A brand that sells toys online needs a battery-powered musical robot for toddlers. It plays songs and dances on the spot at several tempos, with body, head and arms all seen to move. It records a voice and plays it back. It also asks for colours, shapes and numbers, which the child answers by pressing one of four shapes, and a right answer lights up its face.

It travels as a single parcel, and the brand wants no returns for breakage on the way, for limbs forced by hand or for cells put in the wrong way round. Toddlers will hold it still while it dances, and will pull at whatever they can grip.

The maker is a moulder of plastic toys. Assembly is by hand, so each piece must stay where it is put while the next is added. Moulds with side slides are kept to a few pieces.

| Item | Target or limit |
|---|---|
| Yearly volume | 60,000 |
| Size, arms in any position | 330 mm high, 230 wide, 125 deep |
| Mass with cells | 900 g |
| Supply | 6 V from AA cells (IEC R6, up to 14.5 × 50.5 mm), 3 W |
| Cells | reached only with a tool; a reversed cell does no harm |
| Dance tempo | from 40 to at least 60 sways a minute |
| Movement | head 10 mm and body 6 mm to each side, arms through 30° |
| Held still while dancing | no damage |
| Pull on anything a child can grip | 90 N (EN 71-1) |
| Gaps beside moving parts | under 5 mm |
| Pressing any key or button | does not tip it over |
| Drop in its parcel | 0.8 m, no damage |

The designer's answer:

**What a toddler does to it**

The dance itself is light work. The loads that set the sizes are a 90 N pull, a push on the head and a child holding the limbs. I take x sideways, y rearward and z up from the floor.

| Choice | Taken | Alternative | Why it loses |
|---|---|---|---|
| Drive | one motor, one crank | a motor each for legs, head and arms | three on 0.35 A fuses may draw 3 × 0.35 × 6 = 6.3 W, against 3 W |
| Neck pivot | deep in the torso, z 80 | just under the head, z 170 | the same crank moves the head's centre 4 × 36/48 = 3 mm, against 10 |
| Cells | in the feet | in a torso deepened to 125 mm | the centre of mass rises from about 100 to 112 mm, and the backward tipping angle falls from 21° to 19° |
| Arms | stuffed cloth on short cores | hard arms | 90 N at the hand, 77 mm out, puts 6.9 N m on the shoulder; the core's blade ends at 20 mm, so the arm folds |

**One crank, three movements**

The crank at z 122 has a 4 mm throw.

- **Legs.** A rod works a lever reaching 26 mm inward from the left leg. Feet, legs and torso form a parallelogram with 48 mm legs, so the body shifts 48 × sin 8.9° = 7.4 mm each way over planted soles.
- **Head.** The pin runs in a slot of the neck post, 42 mm above its pivot. The lean is 5.4°, and the head's centre, 126 mm up, moves 12 mm.
- **Arms.** The pin swings a rocker whose pegs work both arms through 37°, one rising as the other falls.

A belt of 3:1 and gears of 10:32, 10:32 and 10:40 give 123:1. At its best point the motor gives 0.7 mN m, so the crank gets 0.0007 × 123 × 0.68 = 0.058 N m, or 14.6 N at the pin.

| Axis | Needs, from estimated masses | Drive gives at mid stroke |
|---|---|---|
| Legs | 0.49 × 9.81 × 0.048 × sin 9.3° = 0.037 N m | 14.6 × 0.023 = 0.34 N m |
| Neck | 0.17 × 9.81 × 0.126 × sin 5.4° = 0.020 N m | 14.6 × 0.042 = 0.61 N m |
| Shoulders | 0.007 N m each, opposed | 0.17 N m for the two |

The surplus covers friction in greased plain bores.

**When the child holds on**

A clutch with six ridges sits on the output shaft. Its spring presses with about 10 N, rising to 13 N as the ridges ride out, which gives about 0.12 N m. The stalled motor could give 0.0036 × 123 × 0.68 = 0.30 N m, so the clutch lets go first and spares the teeth.

Near dead centre the clutch can't slip. A 90 N push on the head's centre then puts 90 × 126/42 = 270 N on the crank pin:

- The shaft bends at its Ø5 shoulder with 270 × 9.95 mm, or 220 MPa, so it is steel.
- The front bearing takes 510 N on Ø6 × 4.6 mm, or 18 MPa.
- The neck post is 13.6 mm wide at its slot and carries about 70 MPa before the slot's stress rise, so it is glass-filled nylon.

With the feet held, 90 N sideways gives 90 × 48/23.2 = 186 N in the rod. At the head's centre it also loads one ankle with 90 × 178/52 = 308 N.

**Pieces**

At 60,000 a year, moulds suit nearly everything. Head and torso are split into front and rear shells, so their bosses and wells draw along y. Only five pieces need side slides: the legs, the stalks and the large pulley.

| Pieces | Material | Process |
|---|---|---|
| Head, torso, feet, sole, legs, ears, balls, stalks, visor, belly panel, keys, ear buttons, frame plate, belt guard, cell doors, switch cap, speaker clamp | ABS | injection moulded |
| Cheek lenses | milky PC | injection moulded |
| Gearbox halves, cluster gears, clutch ring, rod, arm cores | acetal | injection moulded |
| Output gear, large pulley with pinion | PA6 | injection moulded |
| Neck post, rocker | PA6-GF30 | injection moulded |
| Crank | zinc | die-cast |
| Motor pulley | brass C360 | turned |
| Output shaft | steel C10C, nickel-plated | cold headed |
| Clutch spring | stainless steel 304 | coiled |
| Cell contacts | steel DC01, nickel-plated | stamped |
| Key mat, microphone sleeve | silicone | pressed |
| Speaker cushions | rubber | die-cut |
| Arm covers | fabric | cut and sewn |
| Six kinds of board | FR4 | etched |

Bought parts include the size 130 motor, belt, Ø3 × 26 pivot pins, 36 mm speaker, microphone, switches, sockets and screws.

**Cells, keys and voice**

Two cells lie in each foot. At each plus end the contact stands 0.6 mm behind ribs 6 mm apart. A plus nub, 5.5 mm at most, passes them; a flat minus end doesn't. Each door has a captive screw.

Four shape keys and an oval one press carbon pills on to a board through a silicone mat. Each ear has a button. The speaker sits behind 49 holes of 1.3 mm in the back. A microphone and flash memory serve the recording, and lamps behind the cheeks a right answer; the software isn't in the model yet.

**Wiring**

The supply runs up the hollow right leg, and five wires run up the neck post to a small board for the face. The sockets on the main board differ, so no plug fits the wrong one. The key ribbon is over 100 mm long, so it can be plugged in with the chest held clear.

**Building it lying down**

1. The gearbox lies on its back. Legs, rod, neck post and rocker drop on to its pins in full view, and the frame plate and main board close them in.
2. The feet slide up the legs, the ankle pins go in, and the sole is plugged in and screwed on.
3. The chest goes on, and the toy is turned face down, so that shoulder pins and arms stay put until the back covers them. The face and the back of the head follow.

For service, six screws free the back of the head, and then five the back of the torso, whose top reaches into the head.

**Check**

| Target | Verdict |
|---|---|
| 60,000 a year | met by the processes; not costed |
| Size | met: 300 high, about 209 wide at mid swing, 113 deep |
| Mass | 780 g by estimate; to be weighed |
| 6 V, 3 W | 6 V met; motor about 1.2 W and speaker 0.5 W leave 1.3 W for the rest; held still, the motor may draw 0.35 × 6 = 2.1 W, which leaves 0.4 W; the rest's draw is to be worked out and tested |
| Cells | met: a screw holds each door, and ribs keep a reversed cell 0.6 mm off its plus contact |
| Tempo | 60 a minute needs about 4.7 V at the motor at its best torque, and 40 about 3.5 V; to be tested on worn cells |
| Movement | met: 12 mm, 7.4 mm, 37° |
| Held still | clutch slips at about 0.12 N m; to be tested |
| 90 N pull | missed for a ball or an ear pushed sideways with the torso held, sized for 50 N at the ball; the rest to be tested, with thin margins, see below |
| Gaps | legs 4.9 mm and under the head 4.6 at most as drawn, not yet shown with play and moulding tolerance; missed at the arm slots |
| Tipping | belly keys to be tested: 0.9 to 1.6 N estimated, against 2.2 N; ear buttons met: 1 N at most, against 1.3 N |
| Drop | to be tested |

- **Pulls.** For a lasting load I estimate 93 N in the left leg's lever, and 104 N on the left arm where the gearbox's rib meets its side post. The red ball's stalk stands about 110 N. The test lasts only seconds, but these places come first, and any that yields must be thickened before release. The rib is 2.2 mm thick at that post, because at 1.6 mm, as elsewhere, it would stand only 87 N. It is 30% thicker at the post's face and the plate under it is not, so I count on 20% more: 87 × 1.2 = 104 N.
- **Ball or ear pushed sideways with the torso held.** The linkage is sized for 50 N at the ball, not 90. An ear overloads it too: 90 × 150/42 = 321 N on the crank pin, against 270 N. That is the price of the deep neck pivot. Neck post, crank, shaft, bearings and the gearbox's posts must be sized anew for 90 N, which may take room in the torso.
- **Arm slots.** The arm needs a tall slot. About 8 mm above the lowered arm closes as it rises, and the gap below is wider. The cover is soft and ribs bar the way to the linkage, but a finger can enter. A fabric cuff from each arm's cover to the slot's rim must close the gap all round. Its slack for the swing and its fastening to the rim have to be worked out; its hold at 90 N, and against a finger pushed into it, is to be tested.
- **Under the head.** The head's opening reaches 21.5 mm to each side. At 22.5 mm the gap to the torso would open to 5.3 mm at full lean. It opens to 4.6 mm, while the rim on the other side still clears the torso by about 1 mm. Play and tolerance have to be added to this and to the legs' 4.9 mm; if either sum reaches 5 mm, its opening must be narrowed.
- **Ear buttons.** At the ears 0.78 × 9.81 × 38/230 = 1.3 N tips the toy backward, so the switches take 1 N at most. With switches of 1.6 N the child would have to pinch the ear or steady the head.

The model that follows has neither the arm cuffs nor a linkage sized for 90 N. I won't release it before the arm slots and the 90 N loads are put right.

design.py (build123d, millimetres) builds the pieces and their assembly, and ends with product, the parts list, where each made piece names the folder of its shop programs. Its other words: bodies: what moves as one, the first standing still; joins: how the copies of a body hold; joints: a tree, each at 0 in the pose drawn; flexible: thin and springy; loops: pins that close a linkage; couples: gears, screws, belts and cables; followers: pushed along until they touch; cables: drawn only; order: each copy with the way it comes from, and how far; show: about six seconds of the product at work; along: threaded on before the wire is fixed; bends: pressed aside as the other moves; in_place: wound, tied or threaded where it sits; yearly: how many are made in a year; spec: the ratings, loads, sizes and flows of such a product; aside: pushed off its place meanwhile; drives: what moves each axis. Part 1 of 3:

FILE: design.py
"""A dancing and teaching robot for toddlers. One motor sways the body, tilts the head and swings the arms."""

import math
from functools import cache

from build123d import *


# ---- Moulding practice
WALL = 3
THIN = 1.6  # inner walls and floors
DRAFT, FINE = 1.0, 0.7  # degrees: usual, and on ribs and in bores
SHUT_OFF = 3.5  # degrees, on the straight sides of a notch, where the mould's halves shut on each other
ROOT = THIN / 2  # the radius in the inside corners of thin walls
LIP = 0.3  # the radius on the rims of screw wells and recesses, which would run out to a feather edge
GAP = 0.15  # round an inlay or a trapped piece
PLAY = 0.3  # beside a moving piece
LEAD_IN = 0.3  # the chamfer at a bore's mouth
TONGUE, TONGUE_H = 1.2, 1.5  # the lip of a seam
SCREW, SMALL = 2.6, 2.2  # tapping screws
SMALL_PILOT = 6.9  # a blind pilot's depth for the screw of 8
BOSS = {SCREW: 5.5, SMALL: 4.8}
PILOT = {SCREW: 2.15, SMALL: 1.8}  # at the mouth
WELL = {SCREW: 5.3, SMALL: 4.6}
PIN, PIN_L = 3, 26  # ISO 2338 pivot pins
PIN_PRESS, PIN_SEAT, PIN_BORE = 2.92, 3.05, 3.15  # the holes that grip them, the seats that hold them and the bores that turn on them
PIN_SLOT, PIN_FREE = 3.85, 3.35  # in the frame plate: a slot's length and a wide seat, which take up the scatter of the pins' pitch
END_PLAY = 0.6  # past a pin's end, since ISO 2338 lets it be 0.5 longer

# ---- Axes, all along y
LEG_X, ANKLE_Z, HIP_Z = 26, 28, 76  # each pivot lies close to the skin, so that no gap beside a leg opens to 5
LEVER_Z = 94  # where the crank rod takes hold of the left leg, on the torso's centre line
NECK_Z = 80  # the head leans about a point deep in the torso
SHOULDER_X, SHOULDER_Z = 31, 145.5  # behind the arm slots
CRANK_Z, THROW, CRANK_PIN = 122, 4, 5
ROCKER_X, ROCKER_PEG, ROCKER_STUD = 20.7, 4.5, 4.5
TILT = math.degrees(math.atan(THROW / (CRANK_Z - NECK_Z)))
ROCK = math.degrees(math.atan(THROW / (SHOULDER_Z - CRANK_Z)))
SWING = math.degrees(math.atan2(ROCKER_X * math.sin(math.radians(ROCK)), SHOULDER_X - ROCKER_X * math.cos(math.radians(ROCK))))
ROD_L = math.hypot(THROW, CRANK_Z - LEVER_Z)
SWAY, NOD, SHRUG, WAVE = (-8.9, 9.3), (-11, 0.1), (-0.2, 19.7), (-36.7, 0.4)  # what one turn of the crank gives ankles, neck, rocker and arms

# ---- Skins: half width, half depth, widest level, height above and below it, fullness above and below (2 is an ellipse)
HEAD = (65.3, 56, 206, 59.5, 43, 2.08, 2.0)
TORSO = (46.4, 46.4, 100, 67.5, 38.5, 2.4, 2.4)
FOOT = (35, 50.5, -1, 39.3, 20, 2.4, 2.0)
FOOT_X, FOOT_Y, FOOT_WALL = 26.5, -4.5, 3.5
INLAY, PROUD = 0.7, 1.0  # visor and belly panel: depth of the recess, height over the shell

# ---- Head, standing upright
VISOR = [(0, 209), (29, 210.4), (45, 214.8), (49.3, 222.5), (46, 232), (37, 243), (21, 250.5), (0, 253)]  # right half of its outline, as x, z
VISOR_SCREWS = [(-32, 224), (32, 224), (0, 243)]
CHEEK_AT, CHEEK_SIZE, CHEEK_LEAN, CHEEK_APEX, LENS = (52, -35, 192), (14.4, 21), 8, (40, 20, 198), 1.3  # an oval, and the point it is seen from
LENS_FLAT = 0.4  # a flat on a lens's inner rim makes room for the gate's stub
LAMP_AT, LAMP_SIZE, LAMP_LEAN, LAMP_Y = (46.3, 194), (6.3, 11), 20, -12  # the light cup behind a cheek
LAMP_BOARD, LAMP_HOLE, LAMP_PADS = 1.0, 6.3, [(2 * k - 3, 7) for k in range(4)]
WINDOW_AT, WINDOW_SIZE, WINDOW_Y = (52.8, 191), (14.5, 22.4), -45  # the light cup flares to this oval
HEAD_SCREWS = [(24.8, 246.5), (54.2, 211.2), (28.5, 172.5)]
HEAD_MOUTH = (21.5, 19.5)  # the opening over the torso's dome; through the lean its sides stay about 1 to 4.6 off it
NECK_PEGS, PEG = [(-12, 177), (12, 177), (0, 187)], 4
NECK_WEB, NECK_WEB_Y = [(9.7, 178.9, 0.8), (2.3, 185.1, 0.8)], 8.5  # webs tie their long tubes together against a pull on the head
NECK_BOARD, NECK_BOARD_Z, NECK_BOARD_Y = 24, 204, 3.7  # a square board on the neck post, into which the face is plugged
NECK_SCREWS, NECK_PADS = [(-6.5, -8), (6.5, -8)], [(7 - 2 * k, -2) for k in range(5)]  # about its middle
STALK_AT, STALK_LEAN = (30, 259.6), 25
RED, GREEN = (37, 13, 21), (22, 11, 13.2)  # ball, stalk, height of the ball's centre on the stalk
BALL_WALL, STALK_WEB, STALK_WEB_W, STALK_TOP, STALK_EYE = 3, 3.6, 9, 7.2, 10.6  # inside a ball
STALK_STEP, STALK_WALL, STALK_KEY = 1.2, 2.2, 2  # the round neck in the head's wall, and the keys that stop it turning
STALK_LANDS = (-WALL - 0.9, -0.8)  # two flats of that wall, which the stalk's flange and collar grip
STALK_FLANGE = (-WALL - 4, STALK_LANDS[0] - 0.2)
EAR_AT, EAR_R, EAR_Y, EAR_WALL, EAR_ROUND = (74, 230), 11.7, 6.3, 1.5, 3
EAR = [(*EAR_AT, EAR_R), (62.3, 249.3, -10), (50.3, 240.6, 3.6), (49.5, 222.8, 4.5)]  # corners: x, z, radius
EAR_GAP = 0.3  # round the ear at the head's seam; it closes to GAP at the ear's rounded edges
EAR_SCREW, EAR_PEG = (62.2, 230), (50.5, 231)  # the peg holds the root in the head
EAR_DISC, EAR_DISC_Y, EAR_BOARD_Y, EAR_BOARD = 17, 8.6, 1.5, 1.0  # the boss on the ear's back
EAR_BOARD_X, EAR_BOARD_SIZE, EAR_PADS = -6, (26, 11), [(-16.6, -1.5), (-16.6, 1.5)]  # about the button
TACT_H, TACT_TRAVEL = 4.3, 0.25  # a 6 x 6 tactile switch
BUTTON, BUTTON_TOP, BUTTON_Y, BUTTON_FLANGE = 16.4, 13, -9.6, 18.2
GATE_FLAT = 0.6  # a flat on that flange keeps the gate's stub inside its circle
BUTTON_TRAVEL, BUTTON_STOP = GAP + TACT_TRAVEL, GAP + TACT_TRAVEL + 0.2  # to the click, and to the posts that spare the switch

# ---- Torso
BELLY = [(0, 67.5), (19, 72), (29.3, 82.5), (33.2, 97), (34, 113), (31.5, 130), (25, 145.2), (14, 155.3), (0, 158.5)]  # right half of its outline, as x, z
BELLY_SCREWS = [(0, 147), (-27.5, 104), (27.5, 104), (0, 75)]
TORSO_SCREWS = [(-15.2, 157.3), (15.2, 157.3), (-38.3, 104.5), (38.3, 104.5), (0, 66.8)]
HOOD_TOP, HOOD_BOTTOM, HOOD_W, HOOD_WALL, HOOD_X = 162, 122, 24.4, 2, (36.3, 45.9)  # the collar round an arm slot
HOOD_BLEND, FOOT_BLEND, KEY_ROUND = 4, 2.5, 0.7  # radii: from a collar into the torso, between the feet, and on the rim of a key
NECK_W, NECK_Y, NECK_SLOT = 9, 5.5, 27.4  # the neck post and its slot
NECK_ENDS = (139, 182.5)  # the post's channel section runs down into the full width of its blade
NECK_ROOT = 1  # the radius at the floor of that channel
LEG_SLOT = (13.7, 36.6)  # the opening for a leg, from and to; the gap at its ends stays under 5
ARM_GUARD = [(38, 123, 0.8), (34.8, 137.3, 0.8)]  # a rib under each arm keeps fingers from the linkage
GRILLE_Z, GRILLE_HOLE, GRILLE = 140, 1.3, [(4.2, 8), (7.5, 8), (11, 16), (14.3, 16)]  # rings: radius, holes
KEY_X, KEY_UPPER, KEY_LOWER, KEY_OVAL = 13.2, 115.6, 90.4, 133.3
KEYS = {"Star": (-KEY_X, KEY_UPPER), "Heart": (KEY_X, KEY_UPPER), "Triangle": (-KEY_X, 87.8), "Square": (KEY_X, KEY_LOWER), "Oval": (0, KEY_OVAL)}
KEY_PROUD, KEY_PLAY, KEY_FLANGE, KEY_TRAVEL, KEY_Y = 2.4, 0.25, 1.2, 1.0, -31.5
KEY_ROOT = 0.5  # the radius between the square key's crown and its long straight walls
MAT, KEY_BOARD_Y, BOARD = 1.0, -26, 1.6
PILL, PILL_T = 4, 0.5  # the carbon pill under each dome of the mat
VENT_W, VENT_H = 1.5, 0.3  # air channels in the mat's back
KEY_SCREWS = [(-20.3, 132.5), (20.3, 132.5), (0, 104.5), (-13, 75.3), (13, 75.3)]
KEY_BOARD = [(13, 75.3, 3.8), (19.5, 88, 4.5), (20, 135, 4), (-20, 135, 4), (-19.5, 88, 4.5), (-13, 75.3, 3.8)]
KEY_PADS = [(2 * k - 7, 75.3) for k in range(8)]
MIC_AT, MIC_PORT, MIC, MIC_H, MIC_SLEEVE, MIC_Y = (13.2, KEY_OVAL), 1.5, 6, 2.7, 7.6, -35.2
MIC_PADS = [(MIC_AT[0] + side * 1.1, MIC_AT[1]) for side in (-1, 1)]
SPEAKER, SPEAKER_AT, SPEAKER_LEAN, SPEAKER_RIM = 36, (0, 32.6, 138.8), 24, 1.2
CLAMP_SCREWS, CLAMP_Y = [(-23.5, 136.5), (23.5, 136.5)], 26
CUSHION, CUSHION_AT, CUSHION_FITTED = (3, 5, 1.5), (16.8, -1.4), 1.2  # rubber under the clamp's feet keeps the speaker from buzzing

# ---- Arms, about the shoulder, the left one lowered: outer point, inner point, half thickness
ARM = [((8.2, 6.8), (8.2, -9.6), 8.5), ((18, 8.8), (14.5, -11.9), 9.2), ((30.5, 8.5), (20.5, -14.4), 10.6), ((44, 2.4), (26, -18.6), 12),
       ((56, -9.6), (30.3, -24.4), 13), ((62.5, -23.6), (31.8, -30.6), 13.5), ((64, -36.6), (31.6, -37.1), 13.2)]
MITTEN, THUMB = 18, [(41, -38.6, 9.4), (29.6, -43.4, 4.9)]  # the mitten's length; the thumb's root and tip as x, z, radius
CLOTH, ALLOWANCE = 0.5, 5  # the cover, and the seam allowance that lies inside it
CUFF_X, CUFF, FLANGE_T = 3.3, 6, 2  # the cuff is gathered on the core's neck, behind a square-backed flange
TIE_X, TIE_W, TIE_T, TIE_HEAD = 5.8, 2.5, 1, (5, 4.7, 3.6)  # the cable tie that holds it there
BLADE, BLADE_T, HUB, HUB_Y = [(12, -1, 4.2), (16, -1, 3.8)], 3.6, 6.4, 4  # a short blade, so that a forced arm folds

# ---- Legs and feet
LEG, LEG_WALL, LEG_ENDS = 19, 3.3, (ANKLE_Z - 4.2, HIP_Z + 11)
LEG_LEVER = [(-LEG_X, LEVER_Z, 4.6), (-LEG_X - 1, NECK_Z - 1, -9.4), (-6, HIP_Z - 10, 1.5), (-7.5, HIP_Z + 9.3, 1.5),
             (-17, LEVER_Z + 2, 4.6)]  # arched over the neck pin
COLLAR, COLLAR_Z, COLLAR_HOLE = (28.6, 24.6), 39.6, (23.6, 19.8)  # the rim round a leg
TOES, TOE = [(16.4, -34.5), (29, -33.7), (41.5, -32)], (2.1, 5.2, 0.9)  # radius, half length, height
SOLE_Z, SOLE_TOP = 1, 4
SOLE_SCREWS, SOLE_SEAT = [(17, -42), (19, 35), (52.3, FOOT_Y)], 5.2
PADS, PAD, PAD_H = [(37.2, -41.8), (35.5, 34.7)], 8, 2.2
CELL, CELL_L, CELL_Z, CELL_PITCH = 14.3, 50.3, 10.3, 15  # IEC R6 (AA): up to 14.5 across, 49.2 to 50.5 long
BAY_X, BAY_W, BAY_L, BAY_TOP = 28, 30.4, 56, 17.8
BAY_ROUND = (0.7, 1.5)  # the radii at a bay's roof, inside and outside
DOOR_T, DOOR_LAP, DOOR_TAIL, DOOR_SCREW_Y, DOOR_SLIDE = 1.8, 1.4, 30, -38.3, 2.2
DOOR_FLOOR, DOOR_SEAT, INSERT = (3.3, 4.9), 9, 3.5  # the floor under the screw's head; an M2.5 heat-set insert takes its thread
CAPTIVE, CAPTIVE_L, CAPTIVE_WAIST, CAPTIVE_THREAD = 2.5, 10, 1.7, 3.75  # the door's screw is waisted, and stays in the door when it is undone
CAPTIVE_ROOM = 3.4  # it is screwed once through the tapped floor; behind that its thread has room to draw clear of the insert
TAB_L = {1: 4, 2: 2.5}  # a single contact's solder tab and the bridge's lugs are bent over the bay's roof
SWITCH, LEVER, SWITCH_PINS = (6.9, 12.7, 8), (3, 4, 4), (-4.7, 0, 4.7)  # the slide switch
CAP_KNOB, SWITCH_BOARD = (6, 7.5), (18, 35)
STRIP, STRIP_R, CONTACT_W, TAB_W, CONTACT_Z = 0.4, 0.4, 12, 3, (3.5, BAY_TOP)
CONTACT_SLOT, CONTACT_RIB = 1.2, 2.5  # the plates slide in behind ribs; the faces of these, from the wall, stop the cells
PLUS, MINUS = "plus", "minus"
RIB_GAP = {PLUS: 6, MINUS: 8.6}  # only the nub of an R6 cell (5.5 at most) passes the ribs at a plus end, so a reversed cell touches nothing
STUD, STUD_H = 2.4, 1.5  # the embossed plus contact; its face lies 0.6 behind the ribs' faces
DIMPLE, DIMPLE_H, DIMPLE_X = 0.6, 0.7, 4.4  # two dimples keep it back in its slot
CONE_WIRE, CONE_R, CONE_TURNS, CONE_FREE = 0.6, (4.7, 3.55, 1.8), 3.25, 7  # the minus spring: base ring, first and last coil
LANCE_W, LANCE_L, LANCE_ROOT = 2, 2.4, 6.1  # two lances crimp its base ring to the plate
# The spring has 1.8 N/mm: cells of 49.2 to 50.5 press it by 2.3 to 3.6 (4.1 to 6.5 N), and the ribs stop them at 4.9, inside its elastic range.
WIRE_CLIP = [(-13.4, -2.1), (-13.4, 2.1)]  # two pegs grip the supply leads before they flex at the ankle
SWITCH_Z, SWITCH_TRAVEL, SWITCH_SCREWS = 14.4, 4, [(0, FOOT_Y - 14), (0, FOOT_Y + 14)]
SWITCH_PADS, FOOT_SOCKET = {"cells +": (-6.3, 9.5), "cells -": (6.3, 9.5)}, (5.6, -10.25)  # the supply harness plugs into the board's upper side

# ---- Drive and main board
MODULE, PINION, WHEEL, OUTPUT, SHIFT, BACKLASH = 0.5, 10, 32, 40, 0.3, 0.1  # teeth; the pinions are shifted out and the wheels in
GEAR_Z = [CRANK_Z - MODULE * (OUTPUT + PINION) / 2 - k * MODULE * (WHEEL + PINION) / 2 for k in range(3)]  # last, middle and pulley shafts
AXLE, AXLE_SEAT, AXLE_BORE = 2, 2.03, 2.12
# Near dead centre the clutch can't slip. A side push of 50 N on a ball, or of 90 N on the head's centre, then gives up to 270 N at the crank pin:
# 18 MPa in the front bearing, 30 in the rear one, 220 in the shaft and 100 in the neck post.
SHAFT, JOURNAL, RUNNING, HEXAGON, HEXAGON_W = 5, 6, 0.15, 7, 1.2  # both ends, the front journal, their bores' play; the collar that drives the clutch ring
CLIP, CLIP_Y, SHIM = (4, 9, 0.7), 21.5, (10, 0.2)  # DIN 6799: groove, outside, thickness; DIN 988: outside, thickness
AXLE_Y, AXLE_L, AXLE_BOSS = 9.8, (14, 22), 3.6  # the rear bosses pass the wheels' tips by 0.37
SPRING = (0.7, 6.8, 2.5, 7.7)  # wire, outside, active coils, free length
MOTOR_TAB = 6.6  # a terminal, from the axis
MOTOR_ROOT = 0.6  # the radius at the floor of the motor's pocket ends short of its end cap
MOTOR_BORE, PULLEY_HUB = 1.98, (4.8, 4)  # the small pulley: reamed for a press fit on the 2 mm shaft; its hub, and how far that reaches from the groove
FRAME_Y, FRAME_T = LEG / 2 + PLAY, 2.8  # frame and gearbox stand this far before and behind the legs' axes
BOX_IN, BOX_BACK = FRAME_Y + THIN, 22.4
CLUTCH_Y, CLUTCH, DETENT, OUTPUT_W = 13.8, 11.5, 0.6, 2.6  # the slip clutch on the output shaft
COLLAR_Y, SPRING_L = BOX_IN + 0.2, CLIP_Y - SHIM[1] - CLUTCH_Y - OUTPUT_W
GEAR_Y, PINION_W, WHEEL_W = [13.4, 15.9, 19.2], 3.8, 2
MOTOR_AT, MOTOR_Y, MOTOR, MOTOR_FLATS, MOTOR_L = (-20, 113), 20.4, 20.1, 15.1, 25
BELT, BELT_Y, PULLEYS, PULLEY_W, GUARD_Y = 1.2, 27.5, (7.5, 22.5), 3.6, 30.2  # PULLEYS: at the middle of the cord
THRUST, THRUST_Y = 5, BELT_Y + PULLEY_W / 2 + 0.2  # a boss in the guard bears the large pulley's hub, and keeps its rim 0.7 off the floor
BOX_SCREWS = [(13.5, 101), (-18, 84.5), (12, 130.5), (-14, 129.5)]  # the first two hold the guard too
BOX = [(0, GEAR_Z[2], 14.2), (*BOX_SCREWS[0], 4.7), (*BOX_SCREWS[2], 4.7), (*BOX_SCREWS[3], 4.7), (-23, 119, 7), (-23, 107, 7), (*BOX_SCREWS[1], 4.7)]
POSTS, LUGS = [(-19.5, 131), (20, 111), (-11.2, 85)], [(33.8, 116), (28.3, 132.5)]  # frame plate to gearbox, and to the torso front
BRACE, BRACE_Y = [(-14.5, 103.8), POSTS[2], (-4, 75), (4, 75), (10, 85), (10, 99), POSTS[1], BOX_SCREWS[2], POSTS[0], (-19.5, 124)], 5  # a rib ties the posts
BRACE_SIDE = 2.2  # the rib's thickness at the side post, for a lasting pull on the left arm
GUSSET, GUSSET_SLOPE = 13, 45  # the rib climbs the top post from this far before its axis, at this angle
ROCKER_Y, POST_Y, ROD_Y, LEVER_Y, CRANK_Y = (-9, -5.8), (-NECK_Y, -1.8), (-1.5, 0.9), (1.2, 4.4), (1.2, 3.6, 6.3)  # the layers of the linkage, from the front
ROD_PEG, YOKE_T, POST_W, HIP_LUG = 4.6, 3, 13.6, 4
MAIN_Y, MAIN_W, MAIN_Z, MAIN_SCREWS = -16.4, 49, (84, 138), [(-20, 89), (20, 89), (-20, 123.5), (20, 123.5)]
WAIST = (35, 101, -9)  # the frame plate is cut away at both sides, for the leads and for a finger
MAIN_EAR, SPEAKER_SOCKET, ZH_PITCH = (23, 9), (32, 97), 1.5  # an ear of the main board reaches past it, with the speaker's JST ZH socket on its back
# JST PH sockets at the main board's edges, no two alike: ways, x and z of the mouth, the way it faces
SOCKETS = {"supply": (2, -MAIN_W / 2, 100.5, 180), "motor": (3, -MAIN_W / 2, 111.5, 180), "keys": (8, 0, MAIN_Z[0], 270), "neck": (5, 0, MAIN_Z[1], 90)}
FACE_WAYS = 8  # the socket at the neck board's upper edge
LEAD_HOLE, SWITCH_HOLE, ZH_HOLE = 0.9, 1.6, 0.73  # plated holes for wires, the slide switch and the speaker's socket
PLUG_PITCH, PLUG_OUT, SOCKET_H = 2, 1.5, 5.5
FOOT_MOUTH, FOOT_SOCKET_H, ZH_H = 6.25, 4.8, 5.6  # the foot's socket, from its pins to its mouth, and its height; the speaker's, with its plug

SIDES = (-1, 1)
FRONT, REAR = -1, 1


# ---- Outlines and drafted features. An outline is a function of how far it is grown.
def fore(y):
    """The sketch plane square to y, with x to the right and z up."""
    return Plane.XZ.offset(-y)


def level(z):
    return Plane.XY.offset(z)


def polar(radius, degrees, about=(0, 0)):
    return about[0] + radius * math.cos(math.radians(degrees)), about[1] + radius * math.sin(math.radians(degrees))


def both(places):
    return [(side * x, z) for side in SIDES for x, z in places]


def contour(circles):
    """Lines and arcs anticlockwise round circles (u, v, r); a negative r is a hollow corner."""
    def wire(grow=0.0):
        ring = [(u, v, r + grow) for u, v, r in circles]
        pairs = list(zip(ring, ring[1:] + ring[:1]))
        normals = [math.degrees(math.atan2(b[1] - a[1], b[0] - a[0]) - math.acos((a[2] - b[2]) / math.dist(a[:2], b[:2]))) for a, b in pairs]
        edges = []
        for k, (a, b) in enumerate(pairs):
            start, end = normals[k - 1], normals[k]
            turn = (end - start) % 360 if a[2] > 0 else -((start - end) % 360)
            edges.append(Edge.make_three_point_arc(*(polar(a[2], start + turn * t, a) for t in (0, 0.5, 1))))
            edges.append(Edge.make_line(polar(a[2], end, a), polar(b[2], end, b)))
        return Wire(edges)
    return wire


def oblong(at, w, h, r=None):
    """A rectangle with round corners; without r, a slot with round ends."""
    if r is None:
        r = min(w, h) / 2
        return contour([(at[0] + s * (w / 2 - r), at[1] + s * (h / 2 - r), r) for s in SIDES])
    return contour([(at[0] + a * (w / 2 - r), at[1] + b * (h / 2 - r), r) for a, b in ((1, -1), (1, 1), (-1, 1), (-1, -1))])


def oval(at, size, lean=0.0):
    return lambda grow=0.0: Wire([Edge.make_ellipse(size[0] + grow, size[1] + grow)]).rotate(Axis.Z, -lean).translate((*at, 0))


def curve(half):
    """A smooth outline through the points of its right half, from the bottom to the top."""
    def wire(grow=0.0):
        ends = [(1, 0, 0), (-1, 0, 0)]
        line = Edge.make_spline([Vector(p) for p in half], tangents=ends, scale=False)
        right = Edge.make_spline([line @ (k / 20) + (line % (k / 20)).cross(Vector(0, 0, 1)) * grow for k in range(21)], tangents=ends, scale=False)
        return Wire([right, right.mirror(Plane.YZ)])
    return wire


def slab(outline, a, b, draft=DRAFT, grow=0.0, on=fore):
    """The outline at level a, drawn to level b and narrowing on the way by the draft."""
    start = on(a) * outline(grow)
    if not draft:
        return Solid.extrude(Face(start), on(b).origin - on(a).origin)
    return Solid.make_loft([start, on(b) * outline(grow - math.tan(math.radians(draft)) * abs(b - a))], ruled=True)


def peg(at, d, a, b, draft=FINE, on=fore, start=53):
    """A round of diameter d at level a, drawn to level b. Its circle begins at the angle start."""
    base = Plane(on(a).from_local_coords(at), x_dir=on(0).from_local_coords(polar(1, start)), z_dir=on(b).origin - on(a).origin)
    if not draft:
        return Solid.make_cylinder(d / 2, abs(b - a), base)
    return Solid.make_cone(d / 2, d / 2 - math.tan(math.radians(draft)) * abs(b - a), abs(b - a), base)


def seat(at, d, mouth, floor, draft=0, on=fore):
    """A bore for a pin or shaft, with a lead-in at its mouth."""
    lead_in = peg(at, d + 2 * LEAD_IN, mouth, mouth + math.copysign(2 * LEAD_IN, floor - mouth), 45, on)
    return peg(at, d, mouth, floor, draft, on).fuse(lead_in)


def bar(x, y, z):
    """A block between two values of each coordinate."""
    return Solid.make_box(abs(x[1] - x[0]), abs(y[1] - y[0]), abs(z[1] - z[0]), Plane(origin=(min(x), min(y), min(z))))


def flipped(shape, side):
    """The shape as it is on the robot's left, or its mirror image on the right."""
    return shape if side > 0 else shape.mirror(Plane.YZ)


def within(room, features):
    """Bosses and ribs, ended inside a wall."""
    return [solid for feature in features for solid in (feature & room).solids()]


def boss(at, size, top, root, on=fore):
    return peg(at, BOSS[size], top, root, -DRAFT, on)


def pilot(at, size, top, floor, on=fore):
    return peg(at, PILOT[size], top, floor, FINE, on)


def cup(at, bore, end, root, on=fore):
    """The tube round a screw well, whose floor lies at end."""
    return peg(at, bore + 2.8, end, root, -FINE, on, -74)


def well(at, bore, end, root, size, on=fore):
    """The room for a screw's head in a cup, and the hole through its floor."""
    floor = end + math.copysign(THIN, root - end)
    return [peg(at, bore, floor, root, -FINE, on), peg(at, size + 0.25, end, floor, 0, on)]


def floors(part, plane):
    """A part's flat faces that lie in that plane, the largest last."""
    return part.faces().filter_by(plane).filter_by(lambda face: abs(plane.to_local_coords(face.center()).Z) < 0.01).sort_by(SortBy.AREA)


def roots(part, plane):
    """The edges in which walls, ribs and bosses meet the floors in that plane: all but the outline of the largest, while it has no holes."""
    *enclosed, floor = floors(part, plane)
    return [edge for shape in enclosed + floor.inner_wires() for edge in shape.edges()]


# ---- Skins
def profile(form, grow=0.0):
    """The outline of a skin in the xz plane, from its lower pole to its upper one."""
    a, _, middle, up, down, n_up, n_down = form
    points = []
    for k in range(-8, 9):
        high, n = (up, n_up) if k > 0 else (down, n_down)
        c, s = math.cos(k * math.pi / 16), math.sin(k * math.pi / 16)
        reach = (abs(c) ** n + abs(s) ** n) ** (-1 / n)
        points.append(((a + grow) * reach * c * (abs(k) < 8), 0, middle + (high + grow) * reach * s))
    return Edge.make_spline(points, tangents=[(1, 0, 0), (-1, 0, 0)], scale=False)


@cache
def skin(form, grow=0.0, side=0):
    """An egg-shaped body, grown or shrunk all round; with a side, its front or rear half."""
    line = profile(form, grow)
    if side:
        face = Face.revolve(line, 180, Axis.Z).rotate(Axis.Z, 180 * (side < 0))
    else:
        face = Face.revolve(line, 360, Axis.Z).rotate(Axis.Z, 14)
    if form[0] != form[1]:
        face = face.transform_geometry(Matrix([[1, 0, 0, 0], [0, (form[1] + grow) / (form[0] + grow), 0, 0], [0, 0, 1, 0]]))
    rim = [Face(Wire([e for e in face.edges() if e.length > 1]))] if side else []
    return Solid(Shell([face, *rim])).fix()


def depth(form, at, grow=0.0):
    """How far before or behind the seam the skin lies at x, z."""
    a, b, middle, up, down, n_up, n_down = form
    high, n = (up, n_up) if at[1] > middle else (down, n_down)
    share = (1 - (abs(at[1] - middle) / (high + grow)) ** n) ** (1 / n)
    return (b + grow) * math.sqrt(max(share**2 - (at[0] / (a + grow)) ** 2, 0))


def rims(shell):
    """The edges of the wells and recesses in a shell's skin, which is its largest curved face."""
    return shell.faces().filter_by(GeomType.PLANE, reverse=True).sort_by(SortBy.AREA)[-1].inner_wires().edges()


def seam(form):
    def wire(grow=0.0):
        line = Plane.XZ.to_local_coords(profile(form, grow))
        return Wire([line, line.mirror(Plane.YZ)])
    return wire


def tongue(outline, wall):
    """The lip that stands on a front shell's rim."""
    return slab(outline, -0.3, TONGUE_H, 0, TONGUE + 0.05 - wall) - slab(outline, -1, TONGUE_H + 1, 0, 0.05 - wall)


def rebate(outline, wall):
    """The step in a rear shell's rim that takes the lip."""
    return slab(outline, -1, TONGUE_H + GAP, 0, TONGUE + GAP - wall)


def inlay_room(half, grow=0.0):
    """An inlay's outline, which holds 35 before the seam and opens toward the front by the draft."""
    return slab(curve(half), -70, -5, DRAFT, grow + 35 * math.tan(math.radians(DRAFT)))


def patch(form, room, outer, inner):
    """The layer of a front skin that lies within a room."""
    return (room & skin(form, outer, FRONT)) - skin(form, inner, FRONT)


def recess(form, room, deep):
    return room - skin(form, -deep, FRONT)


def inlay_seat(form, at):
    """Where an inlay's boss ends inside the shell."""
    return round(SMALL_PILOT - 0.1 - depth(form, at, -INLAY), 1)


def inlay_cups(form, places):
    return [cup(at, BOSS[SMALL] + 0.4, inlay_seat(form, at) + THIN, -70) for at in places]


def inlay_wells(form, places):
    return [cut for at in places for cut in well(at, BOSS[SMALL] + 0.4, inlay_seat(form, at) + THIN, -70, SMALL)]


def inlay_bosses(form, places):
    studs = within(skin(form, 0.1, FRONT), [boss(at, SMALL, inlay_seat(form, at), -70) for at in places])
    return [stud - pilot(at, SMALL, inlay_seat(form, at), inlay_seat(form, at) - SMALL_PILOT) for stud, at in zip(studs, places)]


# ---- Head
HEAD_JOINT = -8  # the upper screw wells reach this far past the seam


def head_joint(at):
    """Where a rear screw well meets its boss; the lower ones lie in the wall, and end at the seam."""
    return HEAD_JOINT if at[1] > HEAD[2] else 0.0


def stalk_place(side):
    return Pos(side * STALK_AT[0], 0, STALK_AT[1]) * Rot(0, side * STALK_LEAN, 0)


def cheek(side, grow=0.0):
    """An oval cone from a point inside the head, so that the lens's rim stands steeply on the skin all round."""
    rings = []
    for share in (0.45, 1.35):
        x, y, z = Vector(CHEEK_APEX) + (Vector(CHEEK_AT) - Vector(CHEEK_APEX)) * share
        rings.append(fore(y) * oval((side * x, z), [half * share for half in CHEEK_SIZE], side * CHEEK_LEAN)(grow))
    return Solid.make_loft(rings, ruled=True)


def light_cup(side, grow=0.0):
    """A funnel from the lamp board to the lens."""
    ends = ((LAMP_Y, LAMP_AT, LAMP_SIZE, LAMP_LEAN), (WINDOW_Y, WINDOW_AT, WINDOW_SIZE, CHEEK_LEAN))
    return Solid.make_loft([fore(y) * oval((side * x, z), size, side * lean)(grow) for y, (x, z), size, lean in ends], ruled=True)


@cache
def ear_pod(half, grow=0.0):
    """Half of the left ear's outside, grown or shrunk."""
    pod = slab(contour(EAR), 0, half * (EAR_Y + grow), DRAFT, grow)
    return pod.fillet(max(EAR_ROUND + grow, 0.8) if grow > -1 else 0.7, pod.edges().group_by(Axis.Y)[-1 if half > 0 else 0])


def ear_notch(half):
    notch = slab(contour(EAR), 0, half * (EAR_Y + GAP), SHUT_OFF, EAR_GAP)
    return notch.fillet(EAR_ROUND + GAP, notch.edges().group_by(Axis.Y)[-1 if half > 0 else 0])


def head_notches(half):
    """The openings in the head's seam: ears, stalks and the mouth over the torso."""
    cuts = [Solid.extrude(Face(level(150) * oval((0, 0), HEAD_MOUTH)()), (0, 0, 20))]
    for side, (_, d, _) in zip(SIDES, (RED, GREEN)):
        neck, spot = peg((0, 0), d - 2 * STALK_STEP + 2 * GAP, -6, 0, 0, level), peg((0, 0), d + 2 * GAP, STALK_LANDS[1], 30, 0, level)
        keyways = slab(oblong((0, 0), d + 0.1, STALK_KEY + 0.1, 0.1), -6, 0, 0, on=level)
        cuts += [flipped(ear_notch(half), side), stalk_place(side) * neck.fuse(spot, keyways)]
    return cuts


def stalk_lands(half):
    pads = [stalk_place(side) * slab(oblong((0, STALK_LANDS[0] + 2), d + 3, 4, 0.5), 0, half * 16, -FINE) for side, (_, d, _) in zip(SIDES, (RED, GREEN))]
    return within(skin(HEAD, -1.2, half), pads)


def head_sockets(half):
    """Tubes that take the pegs of the neck post and of the ears: place, mouth."""
    neck = POST_Y[1] - 0.1 if half == FRONT else POST_Y[1] + YOKE_T + 0.1
    return [(at, neck) for at in NECK_PEGS] + [(at, half * (EAR_Y + 0.1)) for at in both([EAR_PEG])]


def head_tubes(half):
    webs = [flipped(slab(contour(NECK_WEB), half * NECK_WEB_Y, half * 60, -0.55), side) for side in SIDES]
    tubes = within(skin(HEAD, -WALL / 2, half), [peg(at, PEG + 2.8, mouth, half * 60, -FINE) for at, mouth in head_sockets(half)])
    tubes += within(skin(HEAD, 1 - WALL, half), webs)
    bores = [seat(at, PEG + 0.1, mouth, half * (depth(HEAD, at, -WALL) - 2.5), FINE) for at, mouth in head_sockets(half)]
    return tubes, bores


def make_head_front():
    tubes, bores = head_tubes(FRONT)
    inside = skin(HEAD, -1.8, FRONT)
    with BuildPart() as shell:
        add(skin(HEAD, 0, FRONT))
        add(recess(HEAD, inlay_room(VISOR), INLAY), mode=Mode.SUBTRACT)
        fillet(rims(shell), LIP)
        add(skin(HEAD, -WALL, FRONT), mode=Mode.SUBTRACT)
        add(tongue(seam(HEAD), WALL))
        add(tubes + within(inside, [boss(at, SCREW, head_joint(at), -60) for at in both(HEAD_SCREWS)] + inlay_cups(HEAD, VISOR_SCREWS)))
        add(within(inside, [light_cup(side, 1.4) for side in SIDES]) + stalk_lands(FRONT))
        add([light_cup(side) for side in SIDES], mode=Mode.SUBTRACT)
        add([recess(HEAD, cheek(side), LENS) for side in SIDES], mode=Mode.SUBTRACT)
        add(bores + inlay_wells(HEAD, VISOR_SCREWS), mode=Mode.SUBTRACT)
        add([pilot(at, SCREW, head_joint(at), head_joint(at) - 9) for at in both(HEAD_SCREWS)], mode=Mode.SUBTRACT)
        add([peg(at, WELL[SCREW] + 3.3, 0, TONGUE_H + 1, 0) for at in both(HEAD_SCREWS[2:])], mode=Mode.SUBTRACT)
        add(head_notches(FRONT), mode=Mode.SUBTRACT)
        add([flipped(slab(contour(EAR), 0, TONGUE_H + 1, 0, EAR_GAP), side) for side in SIDES], mode=Mode.SUBTRACT)
        add([stalk_place(side) * bar((-9, 9), (0, 3), (-6, 3)) for side in SIDES], mode=Mode.SUBTRACT)
    return shell.part


def make_head_rear():
    tubes, bores = head_tubes(REAR)
    with BuildPart() as shell:
        add(skin(HEAD, 0, REAR))
        add(skin(HEAD, -WALL, REAR), mode=Mode.SUBTRACT)
        add(rebate(seam(HEAD), WALL), mode=Mode.SUBTRACT)
        add(tubes + within(skin(HEAD, -0.9, REAR), [cup(at, WELL[SCREW], head_joint(at), 60) for at in both(HEAD_SCREWS)]))
        add([cup(at, WELL[SCREW], HEAD_JOINT, 0) for at in both(HEAD_SCREWS[:2])] + stalk_lands(REAR))
        add(bores + [cut for at in both(HEAD_SCREWS) for cut in well(at, WELL[SCREW], head_joint(at), 60, SCREW)], mode=Mode.SUBTRACT)
        fillet(rims(shell), LIP)
        add(head_notches(REAR), mode=Mode.SUBTRACT)
    return shell.part


def make_visor():
    with BuildPart() as visor:
        add(patch(HEAD, inlay_room(VISOR, -GAP), PROUD, 0.1 - INLAY))
        add(inlay_bosses(HEAD, VISOR_SCREWS))
    return visor.part


def make_cheek_lens(side):
    screw = polar(LAMP_HOLE, -90 - LAMP_LEAN, LAMP_AT)
    with BuildPart() as lens:
        add(patch(HEAD, cheek(1, -GAP), 0.1, 0.08 - LENS))
        split(bisect_by=Plane.YZ.offset(lens.part.bounding_box().min.X + LENS_FLAT))
        add(within(skin(HEAD, -LENS / 2, FRONT), [boss(screw, SMALL, LAMP_Y, -55)]))
        add(pilot(screw, SMALL, LAMP_Y, 3 - depth(HEAD, screw, -LENS)), mode=Mode.SUBTRACT)
    return flipped(lens.part, side)


def make_lamp_board():
    with BuildPart() as board:
        with BuildSketch():
            SlotOverall(2 * LAMP_SIZE[1] + 3, 2 * LAMP_SIZE[0] + 1, rotation=90)
            with Locations((0, -LAMP_HOLE)):
                Circle(SMALL / 2 + 0.1, mode=Mode.SUBTRACT)
            with Locations(*LAMP_PADS):
                Circle(LEAD_HOLE / 2, mode=Mode.SUBTRACT)
        extrude(amount=LAMP_BOARD)
    return board.part


def make_ball(ball, half):
    d = ball[0]
    ring = lambda grow=0.0: Wire.make_circle(d / 2 + grow)
    joint = STALK_WEB / 2 + 0.1
    with BuildPart() as shell:
        with BuildSketch():
            Circle(d / 2)
            Circle(d / 2 - BALL_WALL, mode=Mode.SUBTRACT)
            Rectangle(d, d, align=(Align.MIN, Align.MIN if half == REAR else Align.MAX), mode=Mode.INTERSECT)
        revolve(axis=Axis.Y)
        if half == FRONT:
            add([tongue(ring, BALL_WALL), boss((0, 0), SMALL, joint, 1.3 - d / 2)])
            inside = Solid.make_sphere(d / 2 - BALL_WALL / 2).rotate(Axis.Z, 90)
            add(within(inside, [slab(oblong((0, d / 4 + 0.6), 1.2, d / 2), -joint, -d / 2, -FINE)]))  # braces the boss against a pull on the ball
            add(pilot((0, 0), SMALL, joint, BALL_WALL - d / 2), mode=Mode.SUBTRACT)
        else:
            add(rebate(ring, BALL_WALL), mode=Mode.SUBTRACT)
            add(cup((0, 0), WELL[SMALL], joint, d / 2 - 1.6))
            add(well((0, 0), WELL[SMALL], joint, d / 2, SMALL), mode=Mode.SUBTRACT)
        add(ball_notch(ball), mode=Mode.SUBTRACT)
    return shell.part


def ball_notch(ball):
    return peg((0, 0), ball[1] + 2 * GAP, -ball[0] / 2 - 20, -4.6, 0, level)


def stalk_bore(ball):
    return peg((0, 0), ball[1] - 2 * (STALK_STEP + STALK_WALL), STALK_FLANGE[0], STALK_TOP - STALK_WALL, DRAFT, level)


def make_stalk(ball):
    _, d, high = ball
    neck, (bottom, under), over = d / 2 - STALK_STEP, STALK_FLANGE, STALK_LANDS[1] + GAP
    with BuildPart() as stalk:
        with BuildSketch(Plane.XZ) as section:  # the flange inside the head, the neck, and the collar that shows
            Polygon((0, bottom), (d / 2 + 1, bottom), (d / 2 + 1, under), (neck, under + 0.05), (neck, over - 0.05), (d / 2, over),
                    (d / 2, STALK_TOP), (0, STALK_TOP + 0.1), align=None)
            fillet([v for v in section.vertices() if abs(v.X - neck) < 0.01], 0.4)
        revolve(axis=Axis.Z)
        with BuildSketch(Plane.XZ):  # web and eye
            with Locations((0, STALK_TOP - 1)):
                Rectangle(STALK_WEB_W, high - STALK_TOP + 1, align=(Align.CENTER, Align.MIN))
            with Locations((0, high)):
                Circle(STALK_EYE / 2)
                Circle(BOSS[SMALL] / 2 + GAP, mode=Mode.SUBTRACT)
        extrude(amount=STALK_WEB / 2, both=True)
        rib = contour([(0, STALK_TOP - 1, 1.2), (0, high - STALK_EYE / 2 - 0.7, 1.2)])  # braces the web fore and aft
        add([slab(rib, 0, half * (d / 2 - 0.3), FINE) for half in SIDES])
        add(slab(oblong((0, 0), d - 0.3, STALK_KEY, 0.2), under - 0.5, over + 0.5, 0, on=level))
        add(stalk_bore(ball), mode=Mode.SUBTRACT)
    return stalk.part


def ear_wire_way():
    return Solid.make_cylinder(1.6, 8, Plane(origin=(41, 0, 226), z_dir=(1, 0, 0)))


def make_ear_front(side):
    with BuildPart() as ear:
        add(ear_pod(FRONT))
        add(ear_pod(FRONT, -EAR_WALL), mode=Mode.SUBTRACT)
        add([boss(EAR_SCREW, SMALL, EAR_BOARD_Y, 0.7 - EAR_Y), peg(EAR_PEG, PEG, 0.5 - EAR_Y, -EAR_Y - 4)])
        add([peg(EAR_AT, BUTTON + 0.5, 0.1 + EAR_WALL - EAR_Y, -EAR_Y - 1, 0), pilot(EAR_SCREW, SMALL, EAR_BOARD_Y, -4.6), ear_wire_way()], mode=Mode.SUBTRACT)
    return flipped(ear.part, side)


def make_ear_rear(side):
    rest, stop = EAR_BOARD_Y + EAR_BOARD, EAR_WALL + 1 + BUTTON_STOP - EAR_Y
    with BuildPart() as ear:
        add([ear_pod(REAR), peg(EAR_AT, EAR_DISC, EAR_Y - 1, EAR_DISC_Y, 3)])
        fillet(ear.edges().group_by(Axis.Y)[-1], 1.4)
        add([ear_pod(REAR, -EAR_WALL), peg(EAR_AT, EAR_DISC - 4, 0, EAR_DISC_Y - EAR_WALL, 3)], mode=Mode.SUBTRACT)
        add([cup(EAR_SCREW, WELL[SMALL], rest, EAR_Y - 0.7), peg(EAR_PEG, PEG, EAR_Y - 0.5, EAR_Y + 4)])
        add([peg((EAR_AT[0] + 3.5, EAR_AT[1]), 3, rest, EAR_DISC_Y - 0.7, -FINE)])  # bears the board under the switch
        add([peg(polar(8.3, a, EAR_AT), 2.2, stop, EAR_Y - 0.7, -FINE) for a in (90, 270)])  # stop the button
        add([*well(EAR_SCREW, WELL[SMALL], rest, EAR_DISC_Y + 1, SMALL), ear_wire_way()], mode=Mode.SUBTRACT)
    return flipped(ear.part, side)


def make_ear_button():
    """About its own axis; z = 0 is the flange's bearing face, and the face is toward +z."""
    high, r = EAR_WALL - EAR_Y - BUTTON_Y, BUTTON / 2
    stem = EAR_WALL - EAR_Y - (EAR_BOARD_Y - TACT_H - GAP)
    with BuildPart() as button:
        with BuildSketch(Plane.XZ) as section:
            Polygon((0, stem), (1.5, stem), (1.6, high - 1.7), (r - 2.6, high - 1.7), (r - 1.4, high - 2.8), (r - 1.3, -1),
                    (BUTTON_FLANGE / 2, -1), (BUTTON_FLANGE / 2, 0),
                    (r, 0), (r - 0.05, high - 0.7), (BUTTON_TOP / 2 + 0.05, high - 0.7), (BUTTON_TOP / 2, high), (0, high), align=None)
            fillet([v for v in section.vertices() if v.X > r - 0.1 and v.Y > 1], 1.1)
            fillet(section.vertices().group_by(Axis.Y)[-1].sort_by(Axis.X)[-1], 0.6)
        revolve(axis=Axis.Z)
        split(bisect_by=Plane.YZ.offset(BUTTON_FLANGE / 2 - GATE_FLAT), keep=Keep.BOTTOM)
    return button.part


def make_ear_board():
    """Its origin lies under the switch, and its tail points to -x."""
    with BuildPart() as board:
        with BuildSketch():
            with Locations((EAR_BOARD_X, 0)):
                RectangleRounded(*EAR_BOARD_SIZE, 2)
            with Locations((EAR_SCREW[0] - EAR_AT[0], 0)):
                Circle(SMALL / 2 + 0.1, mode=Mode.SUBTRACT)
            with Locations(*EAR_PADS):
                Circle(LEAD_HOLE / 2, mode=Mode.SUBTRACT)
        extrude(amount=EAR_BOARD)
    return board.part


def make_neck_board():
    with BuildPart() as board:
        with BuildSketch():
            RectangleRounded(NECK_BOARD, NECK_BOARD, 2)
            with Locations(*NECK_SCREWS):
                Circle(SMALL / 2 + 0.1, mode=Mode.SUBTRACT)
            with Locations(*NECK_PADS):
                Circle(LEAD_HOLE / 2, mode=Mode.SUBTRACT)
        extrude(amount=BOARD)
    return board.part


# ---- Torso
def torso_joint(at):
    """Where a rear screw well meets its boss; the upper ones stop short of the neck post."""
    return NECK_Y + 0.5 if at[1] > SHOULDER_Z else 0.0


def hood_section(grow):
    high = HOOD_TOP - HOOD_BOTTOM
    return Face(Plane.YZ.offset(17) * oblong((0, HOOD_TOP - high / 2), HOOD_W, high)(grow))


def hood_tube(side, half):
    """The collar round an arm's slot, before its end is trimmed."""
    return flipped(Solid.extrude(hood_section(0), (40, 0, 0)) & bar((0, 80), (0, half * 30), (100, 180)), side)


def hood_trim(side, half):
    """What lies beyond the slanted end of a collar."""
    low, high = HOOD_BOTTOM - 6, HOOD_TOP + 6
    return flipped(slab(contour([(HOOD_X[1] + 2.4, low, 1), (70, low, 1), (70, high, 1), (HOOD_X[0] - 0.4, high, 1)]), 0, half * 25, -1.5), side)


def torso_notches():
    """The openings in the torso's seam: arms, legs and neck."""
    r = 1.5
    x, y = NECK_SLOT / 2 - r, NECK_Y + 0.4 - r
    end = [(x, -y), (x + y * math.tan(math.radians(SHUT_OFF)), 0), (x, y)]
    cuts = [slab(contour([(way * u, way * v, r) for way in SIDES for u, v in end]), 160, 185, 0, on=level)]
    for side in SIDES:
        cuts.append(flipped(Solid.extrude(hood_section(-HOOD_WALL), (50, 0, 0)), side))
        cuts.append(slab(oblong((side * sum(LEG_SLOT) / 2, 0), LEG_SLOT[1] - LEG_SLOT[0], LEG + 0.8), 45, 85, 0, on=level))
    return cuts

def torso_shell(half):
    """The bare half shell with its hoods, seam, finger guards and shoulder bearings; the front has the belly panel's recess."""
    shoulders = both([(SHOULDER_X, SHOULDER_Z)])
    with BuildPart() as shell:
        add([skin(TORSO, 0, half)] + [hood_tube(side, half) for side in SIDES])
        blends = [e for e in shell.edges().filter_by(GeomType.BSPLINE) if abs((e @ 0.5).Y) > 0.5 and abs((e @ 0.5).X) < TORSO[0]]
        fillet(blends, HOOD_BLEND)
        if half == FRONT:
            add(recess(TORSO, inlay_room(BELLY), INLAY), mode=Mode.SUBTRACT)
            fillet(rims(shell), LIP)
        add([skin(TORSO, -WALL, half)] + [hood_trim(side, half) for side in SIDES], mode=Mode.SUBTRACT)
        if half == FRONT:
            add(tongue(seam(TORSO), WALL))
        else:
            add(rebate(seam(TORSO), WALL), mode=Mode.SUBTRACT)
        add(torso_notches(), mode=Mode.SUBTRACT)
        add(within(skin(TORSO, -1.8, half), [flipped(slab(contour(ARM_GUARD), half * 0.1, half * 30, -FINE), side) for side in SIDES]))
        add([peg(at, HUB - 0.2, half * (HUB_Y + 0.2), half * 11.5, -FINE) for at in shoulders])
        add(within(skin(TORSO, -1, half), [peg(at, HUB - 0.4, half * 11, half * 30, -FINE) for at in shoulders]))
        add([seat(at, PIN_SEAT, half * (HUB_Y + 0.2), half * (PIN_L + END_PLAY) / 2) for at in shoulders], mode=Mode.SUBTRACT)
    return shell.part


def key_outline(name, size=1.0):
    u, v = KEYS[name]
    circles = {"Star": [(*polar(r, 36 * k - 90), c) for k, (r, c) in enumerate([(10.5, 1.2), (8.3, -2)] * 5)],
               "Heart": [(0, -6.9, 1.4), (5.1, 3.7, 5.4), (0, 8.9, -1.8), (-5.1, 3.7, 5.4)],
               "Triangle": [(9.5, -5.3, 1.5), (0, 10.8, 1.5), (-9.5, -5.3, 1.5)],
               "Square": [(7.5, -7.5, 2.1), (7.5, 7.5, 2.1), (-7.5, 7.5, 2.1), (-7.5, -7.5, 2.1)]}
    if name == "Oval":
        return oval((u, v), (8.3 * size, 5.2 * size))
    return contour([(u + a * size, v + b * size, r * size) for a, b, r in circles[name]])


def key_shank(name, start=KEY_Y, size=1.0, grow=0.0):
    return slab(key_outline(name, size), start, -55, 2 * DRAFT if name == "Oval" else DRAFT, grow)


def key_bores():
    return [key_shank(name, grow=KEY_PLAY) for name in KEYS]


def make_torso_front():
    inside = skin(TORSO, -1.6, FRONT)
    mat_y = KEY_BOARD_Y - MAT
    with BuildPart() as shell:
        add(torso_shell(FRONT))
        add(within(skin(TORSO, -1.6), [boss(at, SCREW, torso_joint(at), -50) for at in TORSO_SCREWS]))
        add(within(inside, [boss(at, SCREW, -FRAME_Y - FRAME_T, -50) for at in both(LUGS)] + inlay_cups(TORSO, BELLY_SCREWS)))
        add(within(inside, [slab(key_outline(name), KEY_Y, -50, -DRAFT, KEY_PLAY + 1) for name in KEYS]
                   + [peg(MIC_AT, MIC_SLEEVE + 2.2, KEY_Y - 0.5, -50, -FINE)]))
        add(within(inside, [peg(at, BOSS[SMALL] + 1.2, mat_y, -50, -FINE) for at in KEY_SCREWS]) + [boss(at, SMALL, KEY_BOARD_Y, mat_y) for at in KEY_SCREWS])
        add(peg(TORSO_SCREWS[-1], WELL[SCREW] + 3.3, 0, TONGUE_H + 1, 0), mode=Mode.SUBTRACT)
        add(key_bores() + inlay_wells(TORSO, BELLY_SCREWS), mode=Mode.SUBTRACT)
        # Room for the lower keys' flanges
        add([slab(key_outline(name), KEY_Y, mat_y, -FINE, 1.4) for name in ("Triangle", "Square")], mode=Mode.SUBTRACT)
        add([peg(MIC_AT, MIC_SLEEVE, KEY_Y, MIC_Y, 0), peg(MIC_AT, 4.5, MIC_Y, -50)], mode=Mode.SUBTRACT)
        add([pilot(at, SCREW, torso_joint(at), torso_joint(at) - 14) for at in TORSO_SCREWS], mode=Mode.SUBTRACT)
        add([pilot(at, SCREW, -FRAME_Y - FRAME_T, -23) for at in both(LUGS)]
            + [pilot(at, SMALL, KEY_BOARD_Y, 1.5 - depth(TORSO, at, -WALL / 2)) for at in KEY_SCREWS], mode=Mode.SUBTRACT)
    return shell.part


def speaker_plane():
    """The speaker's seat; its z points out through the grille."""
    return Plane(SPEAKER_AT, x_dir=(-1, 0, 0), z_dir=(0, *polar(1, SPEAKER_LEAN)))


def speaker_ring(inner, outer, back):
    """A tube along y round the leaning speaker, cut off parallel to its seat."""
    lean = math.cos(math.radians(SPEAKER_LEAN))
    ring = lambda r: oval((0, SPEAKER_AT[2]), (r, r * lean))
    tube = slab(ring(outer), 20, 50, -DRAFT, -0.1) - slab(ring(inner), 20, 50, DRAFT, 0.1)
    return tube.split(speaker_plane().offset(-back), Keep.TOP)


def make_torso_rear():
    inside = skin(TORSO, -WALL / 2, REAR)
    holes = [(0, GRILLE_Z)] + [polar(r, 360 * k / count, (0, GRILLE_Z)) for r, count in GRILLE for k in range(count)]
    with BuildPart() as shell:
        add(torso_shell(REAR))
        add(within(skin(TORSO, -0.9, REAR), [cup(at, WELL[SCREW], torso_joint(at), 50) for at in TORSO_SCREWS]))
        add(within(inside, [speaker_ring(16.8, 19.3, 0), speaker_ring(18.8, 20.1, 1.2)] + [boss(at, SMALL, CLAMP_Y, 50) for at in CLAMP_SCREWS]))
        add([cut for at in TORSO_SCREWS for cut in well(at, WELL[SCREW], torso_joint(at), 50, SCREW)], mode=Mode.SUBTRACT)
        fillet(rims(shell), LIP)
        add([peg(at, GRILLE_HOLE, 20, 50, 0) for at in holes] + [pilot(at, SMALL, CLAMP_Y, CLAMP_Y + 5.5) for at in CLAMP_SCREWS], mode=Mode.SUBTRACT)
    return shell.part


def make_belly_panel():
    with BuildPart() as panel:
        add(patch(TORSO, inlay_room(BELLY, -GAP), PROUD, 0.1 - INLAY))
        add(inlay_bosses(TORSO, BELLY_SCREWS))
        add(key_bores() + [peg(MIC_AT, MIC_PORT, KEY_Y, -55, 0)], mode=Mode.SUBTRACT)
    return panel.part


def make_key(name):
    back = KEY_Y + KEY_FLANGE
    hollow = key_shank(name, back, 0.84 if name == "Square" else 0.72) & skin(TORSO, KEY_PROUD - THIN, FRONT)
    if name == "Square":
        hollow = hollow.fillet(KEY_ROOT, hollow.faces().filter_by(GeomType.REVOLUTION).edges())
    with BuildPart() as key:
        add(key_shank(name) & skin(TORSO, KEY_PROUD, FRONT))
        fillet(key.faces().filter_by(GeomType.REVOLUTION).edges(), KEY_ROUND)
        add(slab(key_outline(name), back, KEY_Y, 0, 1.1))
        add(hollow, mode=Mode.SUBTRACT)
        ribs = [slab(oblong(KEYS[name], *size, 0.3), back, -55, -FINE) for size in ((4.4, 1), (1, 4.4))]  # press the mat's dome
        add(within(skin(TORSO, KEY_PROUD - THIN / 2, FRONT), ribs))
    return key.part


def mat_vents():
    """A channel from each dome out through the mat's upper edge, so that a pressed key traps no air."""
    edge = max(z + r for _, z, r in KEY_BOARD)
    return [bar((x - VENT_W / 2, x + VENT_W / 2), (KEY_BOARD_Y, KEY_BOARD_Y - VENT_H), (z, edge + 1)) for x, z in KEYS.values()]


def make_key_mat():
    """Each dome ends in a stub, to which its carbon pill is bonded in the mould."""
    base, top = KEY_BOARD_Y - MAT, KEY_Y + KEY_FLANGE
    with BuildPart() as mat:
        add(slab(contour(KEY_BOARD), KEY_BOARD_Y, base, 0))
        add([peg(at, 10, base, base - 1.6, 50) for at in KEYS.values()] + [peg(at, 5, base - 1.6, top, 3) for at in KEYS.values()])
        add([peg(at, 10.4, KEY_BOARD_Y, base - 0.8, 55) - peg(at, PILL, KEY_BOARD_Y - KEY_TRAVEL - PILL_T, top, 0) for at in KEYS.values()], mode=Mode.SUBTRACT)
        add([peg(at, BOSS[SMALL] + 0.1, KEY_BOARD_Y, base, 0) for at in KEY_SCREWS]
            + [slab(oblong((0, KEY_PADS[0][1] - 2), 17.4, 8, 1), KEY_BOARD_Y, base, 0), peg(MIC_AT, 5, KEY_BOARD_Y, base, 0)], mode=Mode.SUBTRACT)
        add(mat_vents(), mode=Mode.SUBTRACT)
    return mat.part


def make_key_board():
    with BuildPart() as board:
        with BuildSketch():
            add(Face(contour(KEY_BOARD)()))
            with Locations(*KEY_SCREWS):
                Circle(SMALL / 2 + 0.1, mode=Mode.SUBTRACT)
            with Locations(*KEY_PADS, *MIC_PADS):
                Circle(LEAD_HOLE / 2, mode=Mode.SUBTRACT)
        extrude(amount=BOARD)
    return board.part


def make_main_board():
    with BuildPart() as board:
        with BuildSketch() as outline:
            with Locations((0, sum(MAIN_Z) / 2)):
                RectangleRounded(MAIN_W, MAIN_Z[1] - MAIN_Z[0], 3)
            with Locations((MAIN_W / 2, SPEAKER_SOCKET[1])):
                RectangleRounded(*MAIN_EAR, 2)
            fillet([v for v in outline.vertices() if abs(v.X - MAIN_W / 2) < 0.01 and abs(v.Y - SPEAKER_SOCKET[1]) < MAIN_EAR[1] / 2 + 0.1], 1.5)
            with Locations(*MAIN_SCREWS):
                Circle(SMALL / 2 + 0.1, mode=Mode.SUBTRACT)
            with Locations(*[(SPEAKER_SOCKET[0], SPEAKER_SOCKET[1] + side * ZH_PITCH / 2) for side in SIDES]):
                Circle(ZH_HOLE / 2, mode=Mode.SUBTRACT)
        extrude(amount=BOARD)
    return board.part


def make_microphone_sleeve():
    with BuildPart() as sleeve:
        with BuildSketch(Plane.XZ):
            Polygon((MIC / 2 - 0.1, 0), (MIC_SLEEVE / 2 + 0.05, 0), (MIC_SLEEVE / 2 + 0.05, MIC_H + 0.8), (2.3, MIC_H + 0.8), (2.3, MIC_H),
                    (MIC / 2 - 0.1, MIC_H), align=None)
        revolve(axis=Axis.Z)
    return sleeve.part


def cushion_plane():
    """The soles of the clamp's feet."""
    return speaker_plane().offset(-SPEAKER_RIM - CUSHION_FITTED)


def make_cushion():
    with BuildPart() as cushion:
        with BuildSketch():
            RectangleRounded(*CUSHION[:2], 1)
        extrude(amount=CUSHION[2])
    return cushion.part


def make_speaker_clamp():
    z = CLAMP_SCREWS[0][1]
    with BuildPart() as clamp:
        add(slab(oblong((0, z), 2 * CLAMP_SCREWS[1][0] + 6, 6), CLAMP_Y, CLAMP_Y - THIN, 0))
        add([slab(oblong((side * CUSHION_AT[0], z), 2.2, 5.4, 0.6), CLAMP_Y, 40, FINE).split(cushion_plane(), Keep.BOTTOM) for side in SIDES])
        add([peg(at, SMALL + 0.25, CLAMP_Y, CLAMP_Y - THIN, 0) for at in CLAMP_SCREWS], mode=Mode.SUBTRACT)
    return clamp.part


# ---- Arms
def arm_section(outer, inner, half, grow, size=1.0, ahead=0.0):
    outer, inner = Vector(outer[0], 0, outer[1]), Vector(inner[0], 0, inner[1])
    across = (outer - inner).normalized()
    along = Vector(across.Z, 0, -across.X)
    plane = Plane((outer + inner) / 2 + along * ahead, x_dir=across, z_dir=along)
    return Wire([Edge.make_ellipse(((outer - inner).length / 2 + grow) * size, (half + grow) * size, plane)])


@cache
def arm_body(grow=0.0, cuff=True):
    """The stuffed left arm with its mitten and thumb."""
    dome = [arm_section(*ARM[-1], grow, math.cos(math.radians(a)), (MITTEN + grow) * math.sin(math.radians(a))) for a in (28, 50, 68, 82)]
    sleeve = Solid.make_loft([arm_section(*row, grow) for row in ARM] + dome)
    parts = [sleeve.split(Plane.YZ.offset(ARM[0][0][0] - grow)) if grow else sleeve]
    (x0, z0, r0), (x1, z1, r1) = THUMB
    long = math.dist((x0, z0), (x1, z1))
    half = Face(contour([(0, 0, r0), (long, 0, r1)])(grow)) & Face(Wire.make_polygon([(0, 0), (30, 0), (30, 20), (0, 20)]))
    thumb = Solid.revolve(half.faces()[0], 360, Axis.X).rotate(Axis.X, 40)
    parts.append(Plane((x0, 0, z0), x_dir=(x1 - x0, 0, z1 - z0), z_dir=(0, 1, 0)) * thumb)
    return parts[0].fuse(*parts[1:], *([arm_cuff(grow)] if cuff else [])).solid()


def arm_cuff(grow):
    return peg((0, 0), CUFF + 2 * (CLOTH + grow), CUFF_X, ARM[0][0][0] + 1, 0, Plane.YZ.offset)


def arm_flange():
    """It fills the cover's root, and its back is square to a pull on the arm."""
    return Solid.extrude(Face(arm_section(*ARM[0], -CLOTH, 1, CLOTH)), (FLANGE_T, 0, 0))


def make_arm_cloth(half):
    with BuildPart() as cloth:
        add(arm_body())
        add(arm_body(-CLOTH), mode=Mode.SUBTRACT)
        split(bisect_by=Plane.XZ.offset(-0.02 * half), keep=Keep.TOP if half == FRONT else Keep.BOTTOM)
    return cloth.part


def arm_blade():
    return slab(contour(BLADE), -BLADE_T / 2, BLADE_T / 2, 0) & bar((ARM[0][0][0] + CLOTH, 30), (-20, 20), (-20, 20))


def make_arm_filling():
    with BuildPart() as filling:
        add(arm_body(-CLOTH, False))
        split(bisect_by=Plane.YZ.offset(ARM[0][0][0] + CLOTH + FLANGE_T))
        add(arm_blade(), mode=Mode.SUBTRACT)
    return filling.part
